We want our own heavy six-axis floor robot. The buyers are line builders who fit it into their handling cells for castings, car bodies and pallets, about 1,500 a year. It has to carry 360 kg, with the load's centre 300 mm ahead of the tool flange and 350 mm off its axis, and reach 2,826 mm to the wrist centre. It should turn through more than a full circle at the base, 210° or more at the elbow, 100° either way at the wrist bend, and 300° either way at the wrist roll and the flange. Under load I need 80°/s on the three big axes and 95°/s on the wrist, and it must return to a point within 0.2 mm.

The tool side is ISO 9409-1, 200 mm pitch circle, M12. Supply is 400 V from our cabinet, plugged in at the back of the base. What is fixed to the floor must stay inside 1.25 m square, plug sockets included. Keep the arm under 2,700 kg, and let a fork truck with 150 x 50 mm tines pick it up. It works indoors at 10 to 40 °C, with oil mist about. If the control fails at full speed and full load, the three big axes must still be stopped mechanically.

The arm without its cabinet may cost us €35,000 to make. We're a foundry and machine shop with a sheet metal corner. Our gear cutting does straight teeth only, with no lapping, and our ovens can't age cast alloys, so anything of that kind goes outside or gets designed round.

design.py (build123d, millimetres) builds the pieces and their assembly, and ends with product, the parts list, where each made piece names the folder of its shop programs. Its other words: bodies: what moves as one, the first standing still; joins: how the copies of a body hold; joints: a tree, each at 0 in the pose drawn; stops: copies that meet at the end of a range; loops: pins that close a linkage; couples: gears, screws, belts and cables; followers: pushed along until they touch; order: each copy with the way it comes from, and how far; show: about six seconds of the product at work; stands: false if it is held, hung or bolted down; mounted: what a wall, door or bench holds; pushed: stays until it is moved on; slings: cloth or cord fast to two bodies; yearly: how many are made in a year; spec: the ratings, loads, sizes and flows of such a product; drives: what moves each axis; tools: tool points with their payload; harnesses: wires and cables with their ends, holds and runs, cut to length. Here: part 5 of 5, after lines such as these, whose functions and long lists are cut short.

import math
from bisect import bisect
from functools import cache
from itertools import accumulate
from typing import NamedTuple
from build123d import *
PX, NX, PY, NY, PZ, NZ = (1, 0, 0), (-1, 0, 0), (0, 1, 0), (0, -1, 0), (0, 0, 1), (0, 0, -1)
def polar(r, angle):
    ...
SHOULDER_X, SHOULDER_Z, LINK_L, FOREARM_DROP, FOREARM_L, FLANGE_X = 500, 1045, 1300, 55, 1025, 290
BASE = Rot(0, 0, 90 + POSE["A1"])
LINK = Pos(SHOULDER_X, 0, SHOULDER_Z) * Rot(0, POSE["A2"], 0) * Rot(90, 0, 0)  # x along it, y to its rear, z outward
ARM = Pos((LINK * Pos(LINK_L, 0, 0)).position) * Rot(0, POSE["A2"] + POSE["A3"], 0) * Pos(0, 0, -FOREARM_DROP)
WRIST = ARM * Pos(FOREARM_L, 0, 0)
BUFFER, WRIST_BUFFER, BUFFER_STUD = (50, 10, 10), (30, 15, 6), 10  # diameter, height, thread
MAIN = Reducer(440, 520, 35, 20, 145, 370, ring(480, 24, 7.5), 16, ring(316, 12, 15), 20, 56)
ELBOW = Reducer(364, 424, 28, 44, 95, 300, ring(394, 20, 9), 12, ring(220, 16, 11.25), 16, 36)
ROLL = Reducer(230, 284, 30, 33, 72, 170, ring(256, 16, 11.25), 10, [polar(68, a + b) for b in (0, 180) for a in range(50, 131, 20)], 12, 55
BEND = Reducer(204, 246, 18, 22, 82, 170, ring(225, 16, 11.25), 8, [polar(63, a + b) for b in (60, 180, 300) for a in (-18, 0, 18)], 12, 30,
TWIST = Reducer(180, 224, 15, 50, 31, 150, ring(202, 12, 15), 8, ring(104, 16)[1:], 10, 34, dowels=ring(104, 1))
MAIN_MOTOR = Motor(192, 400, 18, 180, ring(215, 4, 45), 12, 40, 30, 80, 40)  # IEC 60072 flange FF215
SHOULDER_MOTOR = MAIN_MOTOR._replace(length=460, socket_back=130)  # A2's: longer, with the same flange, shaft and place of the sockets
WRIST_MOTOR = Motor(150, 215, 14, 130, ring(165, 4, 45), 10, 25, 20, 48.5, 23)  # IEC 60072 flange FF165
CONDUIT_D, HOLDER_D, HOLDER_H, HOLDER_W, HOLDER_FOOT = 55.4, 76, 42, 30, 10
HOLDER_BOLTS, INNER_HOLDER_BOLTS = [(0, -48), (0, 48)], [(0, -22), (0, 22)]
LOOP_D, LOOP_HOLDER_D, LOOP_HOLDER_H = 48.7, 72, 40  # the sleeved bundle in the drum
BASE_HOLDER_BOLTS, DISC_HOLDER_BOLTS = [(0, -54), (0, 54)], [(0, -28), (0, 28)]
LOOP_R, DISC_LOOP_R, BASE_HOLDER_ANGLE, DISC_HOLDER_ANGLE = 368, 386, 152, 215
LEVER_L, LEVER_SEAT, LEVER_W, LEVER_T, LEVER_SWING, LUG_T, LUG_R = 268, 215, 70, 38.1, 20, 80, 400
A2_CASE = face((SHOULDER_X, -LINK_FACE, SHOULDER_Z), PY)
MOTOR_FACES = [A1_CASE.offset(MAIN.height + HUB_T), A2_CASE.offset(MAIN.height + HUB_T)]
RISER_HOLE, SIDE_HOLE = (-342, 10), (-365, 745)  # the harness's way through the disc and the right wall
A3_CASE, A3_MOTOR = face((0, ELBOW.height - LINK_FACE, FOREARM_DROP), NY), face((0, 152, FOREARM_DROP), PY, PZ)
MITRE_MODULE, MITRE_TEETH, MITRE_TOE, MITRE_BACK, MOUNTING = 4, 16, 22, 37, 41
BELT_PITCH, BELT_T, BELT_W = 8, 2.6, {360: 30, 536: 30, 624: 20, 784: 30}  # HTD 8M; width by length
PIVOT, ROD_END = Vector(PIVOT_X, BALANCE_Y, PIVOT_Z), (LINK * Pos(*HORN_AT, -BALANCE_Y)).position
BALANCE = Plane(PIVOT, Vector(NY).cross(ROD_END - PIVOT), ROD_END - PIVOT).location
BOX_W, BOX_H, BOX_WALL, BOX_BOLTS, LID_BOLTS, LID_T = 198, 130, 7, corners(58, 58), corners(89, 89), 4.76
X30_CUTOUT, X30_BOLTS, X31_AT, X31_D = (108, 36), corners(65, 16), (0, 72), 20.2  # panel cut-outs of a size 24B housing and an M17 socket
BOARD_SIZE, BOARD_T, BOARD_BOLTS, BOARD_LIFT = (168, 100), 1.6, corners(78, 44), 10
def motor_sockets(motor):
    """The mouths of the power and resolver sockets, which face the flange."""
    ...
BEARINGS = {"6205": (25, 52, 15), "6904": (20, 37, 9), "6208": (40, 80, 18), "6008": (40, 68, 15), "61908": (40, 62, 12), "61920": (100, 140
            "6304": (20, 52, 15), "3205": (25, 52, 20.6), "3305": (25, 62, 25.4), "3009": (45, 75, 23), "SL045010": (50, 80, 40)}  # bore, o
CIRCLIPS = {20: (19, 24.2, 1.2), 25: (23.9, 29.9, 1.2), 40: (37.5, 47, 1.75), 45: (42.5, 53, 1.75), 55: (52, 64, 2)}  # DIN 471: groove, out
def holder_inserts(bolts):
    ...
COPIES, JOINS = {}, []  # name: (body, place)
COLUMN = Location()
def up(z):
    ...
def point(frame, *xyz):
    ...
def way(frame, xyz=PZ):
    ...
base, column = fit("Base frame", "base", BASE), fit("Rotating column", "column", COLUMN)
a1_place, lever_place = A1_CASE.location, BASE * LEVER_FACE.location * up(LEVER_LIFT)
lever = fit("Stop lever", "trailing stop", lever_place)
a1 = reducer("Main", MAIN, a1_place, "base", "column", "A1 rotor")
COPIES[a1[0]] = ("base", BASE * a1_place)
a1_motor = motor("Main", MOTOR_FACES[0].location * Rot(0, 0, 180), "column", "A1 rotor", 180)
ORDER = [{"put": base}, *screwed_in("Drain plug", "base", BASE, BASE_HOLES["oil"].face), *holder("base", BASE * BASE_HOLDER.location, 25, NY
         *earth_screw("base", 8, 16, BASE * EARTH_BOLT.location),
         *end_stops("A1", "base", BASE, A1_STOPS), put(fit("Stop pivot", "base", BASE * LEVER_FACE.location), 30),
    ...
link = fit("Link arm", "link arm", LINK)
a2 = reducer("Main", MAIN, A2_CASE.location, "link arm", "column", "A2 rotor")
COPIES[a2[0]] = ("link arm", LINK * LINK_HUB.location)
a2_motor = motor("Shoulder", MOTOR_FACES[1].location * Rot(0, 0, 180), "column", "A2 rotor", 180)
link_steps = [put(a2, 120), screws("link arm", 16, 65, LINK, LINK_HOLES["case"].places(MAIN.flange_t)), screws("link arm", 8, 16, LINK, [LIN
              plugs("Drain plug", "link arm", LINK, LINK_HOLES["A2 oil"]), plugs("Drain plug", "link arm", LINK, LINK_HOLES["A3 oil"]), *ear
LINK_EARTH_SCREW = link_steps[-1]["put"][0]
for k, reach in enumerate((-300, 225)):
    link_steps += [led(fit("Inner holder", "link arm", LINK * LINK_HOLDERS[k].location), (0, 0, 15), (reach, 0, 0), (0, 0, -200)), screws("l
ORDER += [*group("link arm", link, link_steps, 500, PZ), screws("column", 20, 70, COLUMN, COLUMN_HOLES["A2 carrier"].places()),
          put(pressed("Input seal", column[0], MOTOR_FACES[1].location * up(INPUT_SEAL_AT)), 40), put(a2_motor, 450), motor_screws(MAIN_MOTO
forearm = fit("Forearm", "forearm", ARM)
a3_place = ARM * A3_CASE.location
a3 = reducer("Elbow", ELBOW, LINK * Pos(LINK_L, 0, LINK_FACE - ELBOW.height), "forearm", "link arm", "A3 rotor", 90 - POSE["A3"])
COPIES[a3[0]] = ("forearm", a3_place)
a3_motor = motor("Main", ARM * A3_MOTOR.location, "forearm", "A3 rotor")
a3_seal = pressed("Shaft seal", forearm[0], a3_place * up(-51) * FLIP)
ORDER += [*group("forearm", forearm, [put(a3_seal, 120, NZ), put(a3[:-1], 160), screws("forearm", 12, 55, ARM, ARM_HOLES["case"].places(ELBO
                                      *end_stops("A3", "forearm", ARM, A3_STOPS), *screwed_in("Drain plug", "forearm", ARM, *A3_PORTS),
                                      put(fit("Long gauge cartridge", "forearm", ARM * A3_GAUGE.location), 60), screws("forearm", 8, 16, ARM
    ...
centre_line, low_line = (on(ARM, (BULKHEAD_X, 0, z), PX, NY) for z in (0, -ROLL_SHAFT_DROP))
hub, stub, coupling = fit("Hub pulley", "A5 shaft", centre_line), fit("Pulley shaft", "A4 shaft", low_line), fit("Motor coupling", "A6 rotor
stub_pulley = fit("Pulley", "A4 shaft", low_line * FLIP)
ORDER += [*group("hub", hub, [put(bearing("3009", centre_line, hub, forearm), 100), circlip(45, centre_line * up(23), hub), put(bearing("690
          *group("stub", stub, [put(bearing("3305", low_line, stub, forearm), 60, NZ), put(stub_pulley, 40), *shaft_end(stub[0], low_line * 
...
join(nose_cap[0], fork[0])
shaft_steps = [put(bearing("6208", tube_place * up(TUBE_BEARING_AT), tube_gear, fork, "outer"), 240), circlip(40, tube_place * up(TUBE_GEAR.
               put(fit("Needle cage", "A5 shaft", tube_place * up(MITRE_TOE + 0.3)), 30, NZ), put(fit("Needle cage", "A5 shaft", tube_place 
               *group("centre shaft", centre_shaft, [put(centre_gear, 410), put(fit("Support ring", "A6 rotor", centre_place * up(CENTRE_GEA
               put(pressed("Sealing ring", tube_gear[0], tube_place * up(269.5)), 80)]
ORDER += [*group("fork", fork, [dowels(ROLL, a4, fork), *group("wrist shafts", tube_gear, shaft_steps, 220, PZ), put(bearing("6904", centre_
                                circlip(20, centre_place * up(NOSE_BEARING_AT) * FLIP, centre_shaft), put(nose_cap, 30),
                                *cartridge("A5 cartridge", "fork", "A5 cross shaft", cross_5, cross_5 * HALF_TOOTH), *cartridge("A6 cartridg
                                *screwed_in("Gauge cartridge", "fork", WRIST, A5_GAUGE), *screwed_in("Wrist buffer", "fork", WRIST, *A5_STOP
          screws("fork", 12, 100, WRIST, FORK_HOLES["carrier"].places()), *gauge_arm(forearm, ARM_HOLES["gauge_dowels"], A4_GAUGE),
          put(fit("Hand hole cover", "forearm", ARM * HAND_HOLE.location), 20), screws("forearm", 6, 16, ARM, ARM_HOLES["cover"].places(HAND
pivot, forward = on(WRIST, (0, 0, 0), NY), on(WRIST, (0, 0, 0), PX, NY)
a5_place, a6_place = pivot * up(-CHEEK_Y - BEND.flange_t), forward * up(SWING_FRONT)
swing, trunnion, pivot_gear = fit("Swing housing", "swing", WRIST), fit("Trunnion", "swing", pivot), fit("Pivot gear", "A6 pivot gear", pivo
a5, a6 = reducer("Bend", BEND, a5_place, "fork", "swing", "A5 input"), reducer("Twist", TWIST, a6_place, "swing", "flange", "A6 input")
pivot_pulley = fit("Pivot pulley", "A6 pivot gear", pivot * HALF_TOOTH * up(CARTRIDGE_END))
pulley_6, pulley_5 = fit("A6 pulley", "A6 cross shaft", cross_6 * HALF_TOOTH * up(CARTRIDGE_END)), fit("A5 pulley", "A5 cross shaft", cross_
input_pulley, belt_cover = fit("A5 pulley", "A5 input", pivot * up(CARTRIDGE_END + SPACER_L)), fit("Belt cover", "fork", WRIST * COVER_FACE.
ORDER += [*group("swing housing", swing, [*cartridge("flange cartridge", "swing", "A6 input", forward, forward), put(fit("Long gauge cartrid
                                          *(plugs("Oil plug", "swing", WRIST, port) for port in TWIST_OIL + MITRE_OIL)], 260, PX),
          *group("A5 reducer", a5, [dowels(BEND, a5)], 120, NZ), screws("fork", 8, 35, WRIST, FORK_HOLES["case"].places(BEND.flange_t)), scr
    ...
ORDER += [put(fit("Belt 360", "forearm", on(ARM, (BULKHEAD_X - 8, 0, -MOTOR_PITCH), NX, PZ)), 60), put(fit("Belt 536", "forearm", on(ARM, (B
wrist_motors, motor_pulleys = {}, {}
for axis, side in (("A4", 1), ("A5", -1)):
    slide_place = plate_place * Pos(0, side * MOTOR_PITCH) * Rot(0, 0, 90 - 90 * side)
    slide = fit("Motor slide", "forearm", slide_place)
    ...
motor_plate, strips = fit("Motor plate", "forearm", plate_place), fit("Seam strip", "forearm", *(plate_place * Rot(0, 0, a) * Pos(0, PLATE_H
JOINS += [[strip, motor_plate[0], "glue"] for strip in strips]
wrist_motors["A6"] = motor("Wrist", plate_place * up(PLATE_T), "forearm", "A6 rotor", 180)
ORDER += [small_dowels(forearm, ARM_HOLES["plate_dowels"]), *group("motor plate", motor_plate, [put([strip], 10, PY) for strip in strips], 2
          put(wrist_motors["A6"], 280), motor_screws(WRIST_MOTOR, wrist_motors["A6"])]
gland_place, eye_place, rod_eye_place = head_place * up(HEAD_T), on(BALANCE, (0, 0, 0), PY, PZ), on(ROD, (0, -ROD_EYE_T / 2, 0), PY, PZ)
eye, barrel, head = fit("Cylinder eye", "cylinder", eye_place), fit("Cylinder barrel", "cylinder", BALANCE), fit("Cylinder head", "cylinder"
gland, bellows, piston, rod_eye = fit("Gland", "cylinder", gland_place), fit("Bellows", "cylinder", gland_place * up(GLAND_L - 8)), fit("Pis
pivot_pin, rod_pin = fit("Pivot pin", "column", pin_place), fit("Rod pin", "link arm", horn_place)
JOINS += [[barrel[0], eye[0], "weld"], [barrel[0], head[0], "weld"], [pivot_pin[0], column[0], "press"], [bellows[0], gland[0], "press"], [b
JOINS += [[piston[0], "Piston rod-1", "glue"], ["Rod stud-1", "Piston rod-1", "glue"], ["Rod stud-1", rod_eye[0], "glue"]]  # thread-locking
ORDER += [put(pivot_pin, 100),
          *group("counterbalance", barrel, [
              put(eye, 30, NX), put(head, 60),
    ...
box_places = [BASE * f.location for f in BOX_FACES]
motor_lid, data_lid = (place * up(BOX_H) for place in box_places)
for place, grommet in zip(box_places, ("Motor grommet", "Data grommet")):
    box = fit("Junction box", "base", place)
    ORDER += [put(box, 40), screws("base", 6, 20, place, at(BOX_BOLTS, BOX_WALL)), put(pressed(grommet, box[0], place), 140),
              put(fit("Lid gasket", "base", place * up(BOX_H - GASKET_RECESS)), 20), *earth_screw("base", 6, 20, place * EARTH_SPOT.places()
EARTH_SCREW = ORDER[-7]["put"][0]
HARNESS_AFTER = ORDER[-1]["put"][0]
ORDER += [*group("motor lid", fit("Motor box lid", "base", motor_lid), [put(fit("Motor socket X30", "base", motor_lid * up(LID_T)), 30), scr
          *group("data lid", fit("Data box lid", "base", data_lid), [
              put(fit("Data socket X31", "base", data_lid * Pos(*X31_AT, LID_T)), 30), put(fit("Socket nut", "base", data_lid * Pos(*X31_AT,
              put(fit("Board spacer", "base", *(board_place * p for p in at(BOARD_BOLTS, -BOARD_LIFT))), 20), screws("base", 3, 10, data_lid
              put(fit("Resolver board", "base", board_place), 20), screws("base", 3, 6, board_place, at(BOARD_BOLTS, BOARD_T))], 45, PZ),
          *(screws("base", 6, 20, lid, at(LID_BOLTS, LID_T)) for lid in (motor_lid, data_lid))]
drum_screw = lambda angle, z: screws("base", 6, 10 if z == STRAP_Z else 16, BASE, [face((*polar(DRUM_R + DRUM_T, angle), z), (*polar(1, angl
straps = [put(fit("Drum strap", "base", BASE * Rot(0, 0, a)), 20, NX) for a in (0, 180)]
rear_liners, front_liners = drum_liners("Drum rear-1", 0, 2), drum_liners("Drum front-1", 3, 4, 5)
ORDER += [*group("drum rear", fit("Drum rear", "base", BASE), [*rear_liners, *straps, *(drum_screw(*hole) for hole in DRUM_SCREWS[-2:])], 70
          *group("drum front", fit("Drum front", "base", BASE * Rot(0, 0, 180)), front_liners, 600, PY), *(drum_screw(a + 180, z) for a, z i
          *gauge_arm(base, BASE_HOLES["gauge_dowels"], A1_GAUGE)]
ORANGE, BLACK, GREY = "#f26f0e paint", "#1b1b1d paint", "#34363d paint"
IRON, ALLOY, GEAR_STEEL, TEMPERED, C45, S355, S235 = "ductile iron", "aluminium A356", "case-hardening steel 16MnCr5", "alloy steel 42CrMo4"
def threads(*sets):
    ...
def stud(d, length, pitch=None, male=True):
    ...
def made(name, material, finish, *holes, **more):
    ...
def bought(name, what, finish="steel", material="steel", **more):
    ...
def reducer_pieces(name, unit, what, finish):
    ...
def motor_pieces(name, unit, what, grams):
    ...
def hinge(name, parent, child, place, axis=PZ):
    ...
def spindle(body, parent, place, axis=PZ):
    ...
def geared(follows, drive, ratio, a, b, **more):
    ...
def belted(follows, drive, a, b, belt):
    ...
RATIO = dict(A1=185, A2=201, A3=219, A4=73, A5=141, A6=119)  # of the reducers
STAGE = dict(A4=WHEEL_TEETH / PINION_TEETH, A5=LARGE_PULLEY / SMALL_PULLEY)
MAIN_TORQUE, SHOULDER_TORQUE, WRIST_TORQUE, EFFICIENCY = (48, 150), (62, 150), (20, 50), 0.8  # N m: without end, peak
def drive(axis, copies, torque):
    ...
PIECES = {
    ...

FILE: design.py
    **made("Pivot cap", C45, "zinc steel"),
    **made("Rod pin", TEMPERED, "steel"),
    **made("Rod spacer", C45, "zinc steel"),
    **made("Pin plate", S235, "zinc steel"),
    **reducer_pieces("Main", MAIN, "cycloidal reducer size 960 with main bearings, 9600 N m, 24000 N m peak, ratio 185 (A1) or 201 (A2)", BLACK),
    **reducer_pieces("Elbow", ELBOW, "cycloidal reducer size 820 with main bearings, 8200 N m, 20500 N m peak, ratio 219", ORANGE),
    **reducer_pieces("Roll", ROLL, "hollow cycloidal reducer size 280 with main bearings, 2800 N m, 7000 N m peak, ratio 73, input DIN 5480 W55x1", ORANGE),
    **reducer_pieces("Bend", BEND, "cycloidal reducer size 280 with main bearings, 2800 N m, 7000 N m peak, ratio 141, input gear broached to drawing", ORANGE),
    **reducer_pieces("Twist", TWIST, "cycloidal reducer size 130 with main bearings, 1280 N m, 3200 N m peak, ratio 119, input gear broached to drawing", BLACK),
    **motor_pieces("Main", MAIN_MOTOR, "AC servo motor 400 V 8 kW 3000 rpm (3300 at most), shaft DIN 5480 W40x1, 48 N m at standstill, 150 N m peak, with 24 V brake, resolver and temperature sensor", (9000, 19000, 4000, 300, 9700)),
    **motor_pieces("Shoulder", SHOULDER_MOTOR, "AC servo motor 400 V 10 kW 3000 rpm (3300 at most), shaft DIN 5480 W40x1, 62 N m at standstill, 150 N m peak, with 24 V brake, resolver and temperature sensor, sockets 330 from the flange", (10500, 25500, 4000, 300, 12700)),
    **motor_pieces("Wrist", WRIST_MOTOR, "AC servo motor 400 V 3.5 kW 3000 rpm (3300 at most), shaft DIN 5480 W25x1, 20 N m at standstill, 50 N m peak, with 24 V brake, resolver and temperature sensor", (4000, 6500, 1800, 200, 3500)),
    **{f"Bearing {name} {part}": {"bought": f"{'sealed roller' if name.startswith('SL') else 'sealed ball'} bearing {name} C3, {size[0]} x {size[1]} x {size[2]}", "finish": "steel", "material": "steel"}
       for name, size in BEARINGS.items() for part in ("inner", "outer")},
    **{f"Circlip {size}": {"bought": f"circlip DIN 471 {size} x {clip[2]}", "finish": "blackened steel", "material": "spring steel", "flexible": True} for size, clip in CIRCLIPS.items()},
    **{f"Belt {length}": {"bought": f"high-power toothed belt HTD {length}-8M-{width}, carbon cord", "finish": "black rubber", "material": "rubber CR"} for length, width in BELT_W.items()},

    **{piece: {"bought": ("ISO4762 {} 12.9" if piece.startswith("Screw") else "ISO7380 {}").format(piece.split()[-1]), "finish": "blackened steel"}
       for piece in dict.fromkeys(name.rpartition("-")[0] for name in COPIES) if "crew M" in piece},
    **bought("Needle cage", "needle roller cage K 20x26x17"),
    **bought("Support ring", "support ring DIN 988 S 20 x 28 x 2"),
    **bought("Shim", "shim ring 25 x 32 x 0.5, from a set in steps of 0.05"),
    **bought("Dowel", "diamond dowel pin 12 x 24, hardened, shank m6, relieved end f7"),
    **bought("Small dowel", "dowel pin ISO 8734 6 m6 x 18"),
    **bought("Small diamond dowel", "diamond dowel pin 6 x 18, hardened, shank m6, relieved end f7"),
    **bought("Lever bush", "wrapped dry bush ISO 3547 40 x 44 x 30, PTFE-lined bronze", "bronze", "phosphor bronze"),
    **bought("Washer M10", "ISO7089 M10", "zinc steel"),
    **bought("Wide washer M8", "large washer ISO 7093 8.4 x 24 x 2", "zinc steel"),
    **bought("Contact washer M6", "serrated contact washer 6.1 x 14", "zinc steel"),
    **bought("Contact washer M8", "serrated contact washer 8.2 x 18", "zinc steel"),
    **bought("Roller hub", "toothed tension roller HTD 24-8M-30 with sealed ball bearings and eccentric hub"),
    **bought("Roller wheel", "toothed tension roller HTD 24-8M-30 with sealed ball bearings and eccentric hub"),
    **bought("Seam strip", "self-adhesive EPDM foam tape 16 x 4.5", "black rubber", "foam"),
    **bought("Liner tape", "double-sided acrylic foam tape, 1 thick, in sheets cut to size", "black rubber", "foam"),
    **bought("Sealing ring", "shaft sealing ring for needle bearings G 20 x 26 x 4", "black rubber", "rubber FKM"),
    **bought("Input seal", "radial shaft seal 56 x 72 x 8", "black rubber", "rubber FKM"),
    **bought("Shaft seal", "radial shaft seal 36 x 52 x 7", "black rubber", "rubber FKM"),
    **bought("Sealing washer", "sealing washer DIN 7603 A 8 x 14 x 1, soft copper", "copper", "copper"),
    **bought("Sealing cap", "bore sealing cap 37 x 5", "black rubber", "rubber NBR"),
    **bought("Access cap", "bore sealing cap 16 x 5", "black rubber", "rubber NBR"),
    **bought("Guide ring", "piston guide strip 9.5 x 1.5, for a 77 bore", "brown plastic", "PTFE", flexible=True),
    **bought("Piston seal", "hydraulic piston seal 77 x 68 x 6, 400 bar", "black rubber", "rubber NBR"),
    **bought("Rod seal", "hydraulic rod seal 1-5/8 inch, 400 bar", "black rubber", "rubber NBR"),
    **bought("Gland O ring", "ORING 74x3.5", "black rubber", "rubber NBR"),
    **bought("Rod guide", "rod guide strip 9.5 x 1.5, for a 1-5/8 inch rod", "brown plastic", "PTFE", flexible=True),
    **bought("Wiper", "rod wiper 1-5/8 inch", "black rubber", "rubber NBR"),
    **bought("Bellows", "disc bellows of coated fabric 66 / 41, 46 to 520 long, with a band clamp on each cuff", "black rubber", "rubber CR"),
    **bought("Breather", "breather with water-repellent 3 micron filter, M10x1", "zinc steel", threads=stud(10, 8, 1)),
    **bought("Stop washer", "washer DIN 1052 18 x 68 x 6", "zinc steel"),
    **bought("Rod stud", "stud M24x2 x 58, 10.9", threads=stud(24, 58, 2)),
    **bought("Accumulator", "diaphragm accumulator 2.8 l 350 bar, nitrogen, M20x1.5", "#26282d paint", grams=12000, threads=stud(20, 13, 1.5)),
    **bought("Pressure gauge", "pressure gauge 63 mm 400 bar, M12x1.5", "white paint", grams=250, threads=stud(12, 9, 1.5)),
    **bought("Filling valve", "filling valve with rupture disc 300 bar, M16x1.5", "zinc steel", threads=stud(16, 12, 1.5)),
    **bought("Blanking plug", "screw plug DIN 910 M16x1.5 with sealing ring", "zinc steel", threads=stud(16, 12, 1.5)),
    **bought("Oil plug", "magnetic screw plug DIN 910 M10x1 with sealing ring", "zinc steel", threads=stud(10, 8, 1)),
    **bought("Drain plug", "taper screw plug DIN 906 M10x1", "zinc steel", threads=stud(10, 8, 1)),
    **bought("Gauge cartridge", "zeroing gauge cartridge with sprung feeler and cap, M8, reach 20", "zinc steel", threads=stud(8, 9)),
    **bought("Long gauge cartridge", "zeroing gauge cartridge with sprung feeler and cap, M8, reach 60", "zinc steel", threads=stud(8, 9)),
    **bought("Buffer", "polyurethane stop buffer 50 x 10, 95 Shore A, bonded to a steel plate with M10 stud", "black rubber", "TPU", threads=stud(10, BUFFER_STUD)),
    **bought("Wrist buffer", "polyurethane stop buffer 30 x 15, 95 Shore A, with M6 stud", "black rubber", "TPU", threads=stud(6, BUFFER_STUD)),
    **bought("Base holder", "hinged cable clamp 48 to 50 with foot", "black plastic", "PA6"),
    **bought("Disc holder", "hinged cable clamp 48 to 50 with M8 inserts", "black plastic", "PA6", threads=threads(holder_inserts(DISC_HOLDER_BOLTS))),
    **bought("Motor grommet", "split multi-cable grommet IP65 for a 90 hole, seven cables", "black rubber", "rubber NBR"),
    **bought("Data grommet", "split multi-cable grommet IP65 for a 90 hole, six cables", "black rubber", "rubber NBR"),
    **bought("Conduit holder", "hinged conduit holder NW 42 with foot", "black plastic", "PA6"),
    **bought("Inner holder", "hinged conduit holder NW 42 with M8 inserts", "black plastic", "PA6", threads=threads(holder_inserts(INNER_HOLDER_BOLTS))),
    **bought("Motor socket X30", "heavy-duty bulkhead socket size 24B, IP65, six motor modules with screen contacts, 40 A 690 V for 10 mm2, two earth terminals", "grey paint", "aluminium A380", grams=450),
    **bought("Data socket X31", "M17 panel socket, 4-pole, 60 V 5 A", "nickel steel", grams=40, threads=stud(20, 12, 1.5)),
    **bought("Socket nut", "lock nut M20x1.5", "nickel steel", threads=stud(20, -4, 1.5, False)),
    **bought("Board spacer", "hexagon spacer M3 x 10", "brass", "brass", threads=stud(3, -BOARD_LIFT, male=False)),
}

# ---- Harness. The cabinet, with the servo amplifiers and the two-channel stop circuit that cuts them and drops the brakes, plugs into X30 and X31.
# X30: an inverter output for each motor, 400 V, 26 A at standstill torque (A1 and A3, 10 mm2), 34 A (A2, 10 mm2) or 13 A (A4 to A6, 2.5 mm2), with its earth, its screen and its brake output, 24 V, 1.3 or 0.9 A.
# Cores and contacts bear those currents without end, and three times as much for the second that an axis accelerates.
# X30's frame, which is screwed to its lid, has one earth wire to the base and one to the link arm; column and forearm are earthed by their motors' bare flanges.
# X31: 24 V, 0.5 A and RS-485 for the resolver board, whose J1 to J6 excite and read the resolver and the winding sensor of A1 to A6.
MOTORS = dict(A1=a1_motor[0], A2=a2_motor[0], A3=a3_motor[0], **{axis: copies[0] for axis, copies in wrist_motors.items()})
POWER_CORES = [("U", "black"), ("V", "brown"), ("W", "grey"), ("PE", "green-yellow"), ("BRAKE+", "red 0.75 mm2"), ("BRAKE-", "blue 0.75 mm2"), ("SCREEN", "clear 1 mm2")]
RESOLVER_CORES = [("EXC", "white"), ("GND", "brown"), ("SIN{}_P", "green"), ("SIN{}_N", "yellow"), ("COS{}_P", "grey"), ("COS{}_N", "pink"), ("SENSOR{}", "blue"), ("GND", "red"), ("SCREEN", "clear")]  # four twisted pairs and the drain wire
ENDS = {"X30": {"on": "Motor box lid-1", "drawn": "Motor socket X30-1", "by": "heavy-duty 44", "amps": 40, "at": point(motor_lid, 0, 0, -8), "out": way(motor_lid, NZ)}}
ENDS["earth"] = {"on": EARTH_SCREW, "by": "ring M6", "at": point(COPIES[EARTH_SCREW][1], 0, 0, 0), "out": way(box_places[0], PX), "row": way(box_places[0])}
ENDS["link earth"] = {"on": LINK_EARTH_SCREW, "by": "ring M8", "at": point(COPIES[LINK_EARTH_SCREW][1], 0, 0, 0), "out": way(LINK, NX), "row": way(LINK)}
CABLES = []
for k, (axis, housing) in enumerate(MOTORS.items(), 1):
    unit, mm2, d, amps, brake_amps = (MAIN_MOTOR, 10, 18.5, 34 if axis == "A2" else 26, 1.3) if k <= 3 else (WRIST_MOTOR, 2.5, 11.5, 13, 0.9)
    for end, plug, mouth in zip((f"XM{k}", f"XP{k}"), (f"M{unit.power_plug} 8", "M23 12"), motor_sockets(unit)):
        ENDS[end] = {"on": housing, "by": plug, "at": point(COPIES[housing][1], *mouth), "out": way(COPIES[housing][1], NZ), "keyed": f"marked {end}, and cut to reach its own motor"}
    ENDS[f"J{k}"] = {"board": "Resolver board-1", "ref": f"J{k}", "keyed": f"marked {axis}"}
    CABLES += [{"kind": f"4x{mm2} screened robot cable with brake pair", "d": d, "from": "X30", "to": f"XM{k}",
                "cores": [[net if net == "PE" else f"{axis} {net}", str(7 * k - 7 + pin), str(pin), colour, amps if net in "UVW" else brake_amps * ("BRAKE" in net)] for pin, (net, colour) in enumerate(POWER_CORES, 1)]},
               {"kind": "4x2x0.14 screened twisted-pair robot cable", "d": 5.2, "from": f"J{k}", "to": f"XP{k}", "cores": [[net.format(k), str(pin), str(pin), colour, 0.05] for pin, (net, colour) in enumerate(RESOLVER_CORES, 1)]}]
EARTH_WIRES = [["PE", "X30.43", "earth", "10 mm2 green-yellow flex", 0], ["PE", "X30.44", "link earth", "10 mm2 green-yellow flex", 0]]


def held(copy, height=HOLDER_H, along=PX):
    return {"by": copy, "at": point(COPIES[copy][1], 0, 0, height), "along": way(COPIES[copy][1], along)}


def breakout(frame, spot, along):
    return {"at": point(frame, *spot), "along": way(frame, along)}


def in_drum(angle, z, r=LOOP_R - 30):
    return point(BASE, *polar(r, angle), z)


def conduit(*via):
    return {"via": list(via), "cover": "conduit 42"}


def sleeved(*via):
    return {"via": list(via), "cover": "sleeve"}


def tied(*via):
    return {"via": list(via), "cover": "ties"}


HOLDS = {"base": held("Base holder-1", LOOP_HOLDER_H), "disc": held("Disc holder-1", LOOP_HOLDER_H), "arm top": held("Conduit holder-1"), "arm side": held("Conduit holder-2"),
         "rail rear": held("Conduit holder-3"), "rail front": held("Conduit holder-4"), "link foot": held("Inner holder-1"), "link head": held("Inner holder-2"),
         "data entry": held("Data grommet-1", 7.5, NZ), "boxes": breakout(BASE, (*polar(378, 134), 212), (*polar(1, 226), 0)),
         "column": breakout(COLUMN, (-354, 25, 625), (0.1, 0.3, 0.95)), "A1": breakout(COLUMN, (-228, 0, 728), (0.94, 0, 0.34)), "A2": breakout(COLUMN, (225, 130, 985), PX),
         "A3": breakout(ARM, (170, 185, 245), NX), "wrist": breakout(ARM, (-200, 184, 165), NX)}
TAILS = dict(A1=(181, 208), A2=(246, 225), A3=(280, 340), A4=(445, 390), A5=(205, 205), A6=(295, 250))  # free lengths to each motor's two plugs
RUNS = [["X30", 190, "earth"], *([f"J{k}", 152, "data entry"] for k in range(1, 7)), tied("data entry", 260, "boxes"), tied("X30", 575, point(box_places[0], 0, 0, 0), point(BASE, 0, 325, 245), "boxes"),
        sleeved("boxes", 118, "base", 2700, *(in_drum(a, 185) for a in range(200, 335, 25)), in_drum(348, 230), in_drum(360, 350), in_drum(348, 472),
                *(in_drum(a, 520, DISC_LOOP_R) for a in range(315, 220, -25)), "disc", 288, "column"),
        tied("column", 168, "A1"), tied("column", 750, [-200, 120, 790], [0, 150, 880], "A2"),
        conduit("column", 640, [SIDE_HOLE[0], -150, SIDE_HOLE[1]], [-395, -330, 690], "rail rear", 250, "rail front", 860, [250, -420, 700], [430, -400, 880], "link foot", 942, "link head",
                960, point(LINK, 1280, -20, 410), point(LINK, 1470, -110, 375), point(ARM, 250, -170, 270), "arm top", 242, "A3", 352, "arm side", 37, "wrist"),
        ["link head", 285, "link earth"],
        *([axis if k <= 3 else "wrist", length, f"{end}{k}"] for k, axis in enumerate(MOTORS, 1) for end, length in zip(("XM", "XP"), TAILS[axis]))]
X31_WIRES = [("+24V", "red", 0.5), ("GND", "black", 0.5), ("RS485_A", "white", 0.05), ("RS485_B", "blue", 0.05)]
HARNESSES = [{"name": "Robot", "after": HARNESS_AFTER, "ends": ENDS, "holds": HOLDS, "runs": RUNS, "cables": CABLES, "wires": EARTH_WIRES},
             {"name": "Data socket", "after": "Resolver board-1",
              "ends": {"X31": {"on": "Data socket X31-1", "by": "solder", "at": point(data_lid, *X31_AT, LID_T - 12), "out": way(data_lid, NZ), "row": way(data_lid, PX), "pitch": 3},
                       "J7": {"board": "Resolver board-1", "ref": "J7"}},
              "runs": [{"via": ["X31", 80, "J7"], "cover": "twisted"}],
              "wires": [[net, f"X31.{pin}", f"J7.{pin}", f"AWG24 {colour}", amps] for pin, (net, colour, amps) in enumerate(X31_WIRES, 1)]}]

product = {
    "name": "Six-axis industrial robot, 360 kg payload",
    "yearly": 1500,
    "pieces": PIECES,
    "bodies": {body: [name for name, (b, _) in COPIES.items() if b == body] for body in dict.fromkeys(b for b, _ in COPIES.values())},
    "joins": JOINS,
    "joints": [
        hinge("A1", "base", "column", a1_place, NZ), hinge("A2", "column", "link arm", A2_CASE.location), hinge("A3", "link arm", "forearm", a3_place, NZ),
        hinge("A4", "forearm", "fork", a4_place), hinge("A5", "fork", "swing", pivot, NZ), hinge("A6", "swing", "flange", a6_place),
        spindle("A1 rotor", "column", MOTOR_FACES[0].location, NZ), spindle("A2 rotor", "column", MOTOR_FACES[1].location), spindle("A3 rotor", "forearm", ARM * A3_MOTOR.location),
        # The A5 and A6 shafts run from the forearm into the fork on the A4 axis, with bearings in both; each is hinged on one
        spindle("A4 input", "forearm", a4_place), spindle("A4 shaft", "forearm", low_line), spindle("A4 rotor", "forearm", COPIES[wrist_motors["A4"][0]][1], NZ),
        spindle("A5 input", "swing", a5_place), spindle("A5 cross shaft", "fork", cross_5 * up(MOUNTING)), spindle("A5 shaft", "fork", tube_place * up(MOUNTING)),
        spindle("A5 rotor", "forearm", COPIES[wrist_motors["A5"][0]][1]),
        spindle("A6 input", "swing", forward * up(MOUNTING)), spindle("A6 pivot gear", "swing", pivot * up(MOUNTING)), spindle("A6 cross shaft", "fork", cross_6 * up(MOUNTING)),
        spindle("A6 rotor", "fork", centre_place * up(-47)), *(spindle(COPIES[wheel][0], "fork", COPIES[wheel][1] * up(10)) for wheel in ("Roller wheel-1", "Roller wheel-2")),
        {**spindle("trailing stop", "base", lever_place), "range": [-LEVER_SWING, LEVER_SWING]},
        hinge("cylinder pivot", "column", "cylinder", eye_place),
        {"name": "stroke", "type": "slide", "on": "cylinder", "moves": "rod", "at": point(gland_place, 0, 0, 0), "axis": way(BALANCE)},
    ],
    "stops": [{"joint": "trailing stop", "at": side * LEVER_SWING, "between": ["Stop lever-1", buffer]} for side, buffer in ((1, "Buffer-1"), (-1, "Buffer-2"))],
    "followers": [{"joint": "trailing stop", "between": ["Stop lever-1", column[0]], "pushed": True}],
    "loops": [{"between": ["rod", "link arm"], "at": list(ROD_END), "axis": PY}],
    "slings": [[bellows[0], "cylinder", "rod"]],  # the fabric bellows is fast to gland and rod, and unfolds with the stroke
    "couples": [  # turning A4 also turns the A5 and A6 trains, and A5 the A6 train, which the controller makes up for
        geared("A1 rotor", "A1", -RATIO["A1"], a1[-1], a1[2], unit=True), geared("A2 rotor", "A2", RATIO["A2"], a2[-1], a2[0], unit=True), geared("A3 rotor", "A3", -RATIO["A3"], a3[-1], a3[2], unit=True),
        geared("A4 input", "A4", RATIO["A4"], a4[-1], a4[2], unit=True), geared("A4 shaft", "A4 input", -STAGE["A4"], pinion[0], wheel[0]), belted("A4 rotor", "A4 shaft", motor_pulleys["A4"], stub_pulley, 360),
        geared("A5 input", "A5", RATIO["A5"], a5[-1], a5[2], unit=True), belted("A5 cross shaft", "A5 input", pulley_5, input_pulley, 784),
        geared("A5 shaft", "A5 cross shaft", -1, tube_gear[0], "Mitre shaft-1"), belted("A5 rotor", "A5 shaft", motor_pulleys["A5"], hub, 536),
        geared("A6 input", "A6", RATIO["A6"], a6[-1], a6[2], unit=True), geared("A6 pivot gear", "A6 input", -1, pivot_gear[0], "Mitre shaft-3"),
        belted("A6 cross shaft", "A6 pivot gear", pulley_6, pivot_pulley, 624), geared("A6 rotor", "A6 cross shaft", -1, centre_gear[0], "Mitre shaft-2"),
    ],
    "drives": [drive("A1", a1_motor, MAIN_TORQUE), drive("A2", a2_motor, SHOULDER_TORQUE), drive("A3", a3_motor, MAIN_TORQUE), drive("A4", wrist_motors["A4"], WRIST_TORQUE),
               {**drive("A5", wrist_motors["A5"], WRIST_TORQUE), "with": "A4"}, {**drive("A6", wrist_motors["A6"], WRIST_TORQUE), "with": "A4"}],
    "tools": [{"on": "Tool flange-1", "at": point(WRIST, FLANGE_X + 300, 0, -350), "payload_kg": 360}],  # the rated load's centre
    "harnesses": HARNESSES,
    "order": ORDER,
    "show": [{"move": {"A1": -40, "A2": 55, "A3": 5, "A5": 42}, "seconds": 1.5},
             {"move": {"A1": -20, "A2": 15, "A3": -10, "A5": 60, "A6": 90}, "seconds": 1},
             {"move": {"A1": 60, "A2": 35, "A3": -25, "A4": 120, "A5": -60, "A6": -120}, "seconds": 2},
             {"move": {"A1": 0, "A2": 0, "A3": 0, "A4": 0, "A5": 0, "A6": 0}, "seconds": 1.8}],
    "stands": False,
    "mounted": ["Base frame-1"],
    "spec": {"grams": 2386000, "volts": 400, "mates": [["Tool flange-1", "PCD 200"]], "loads": [{"in": "Cylinder barrel-1", "bar": 300}]},
}
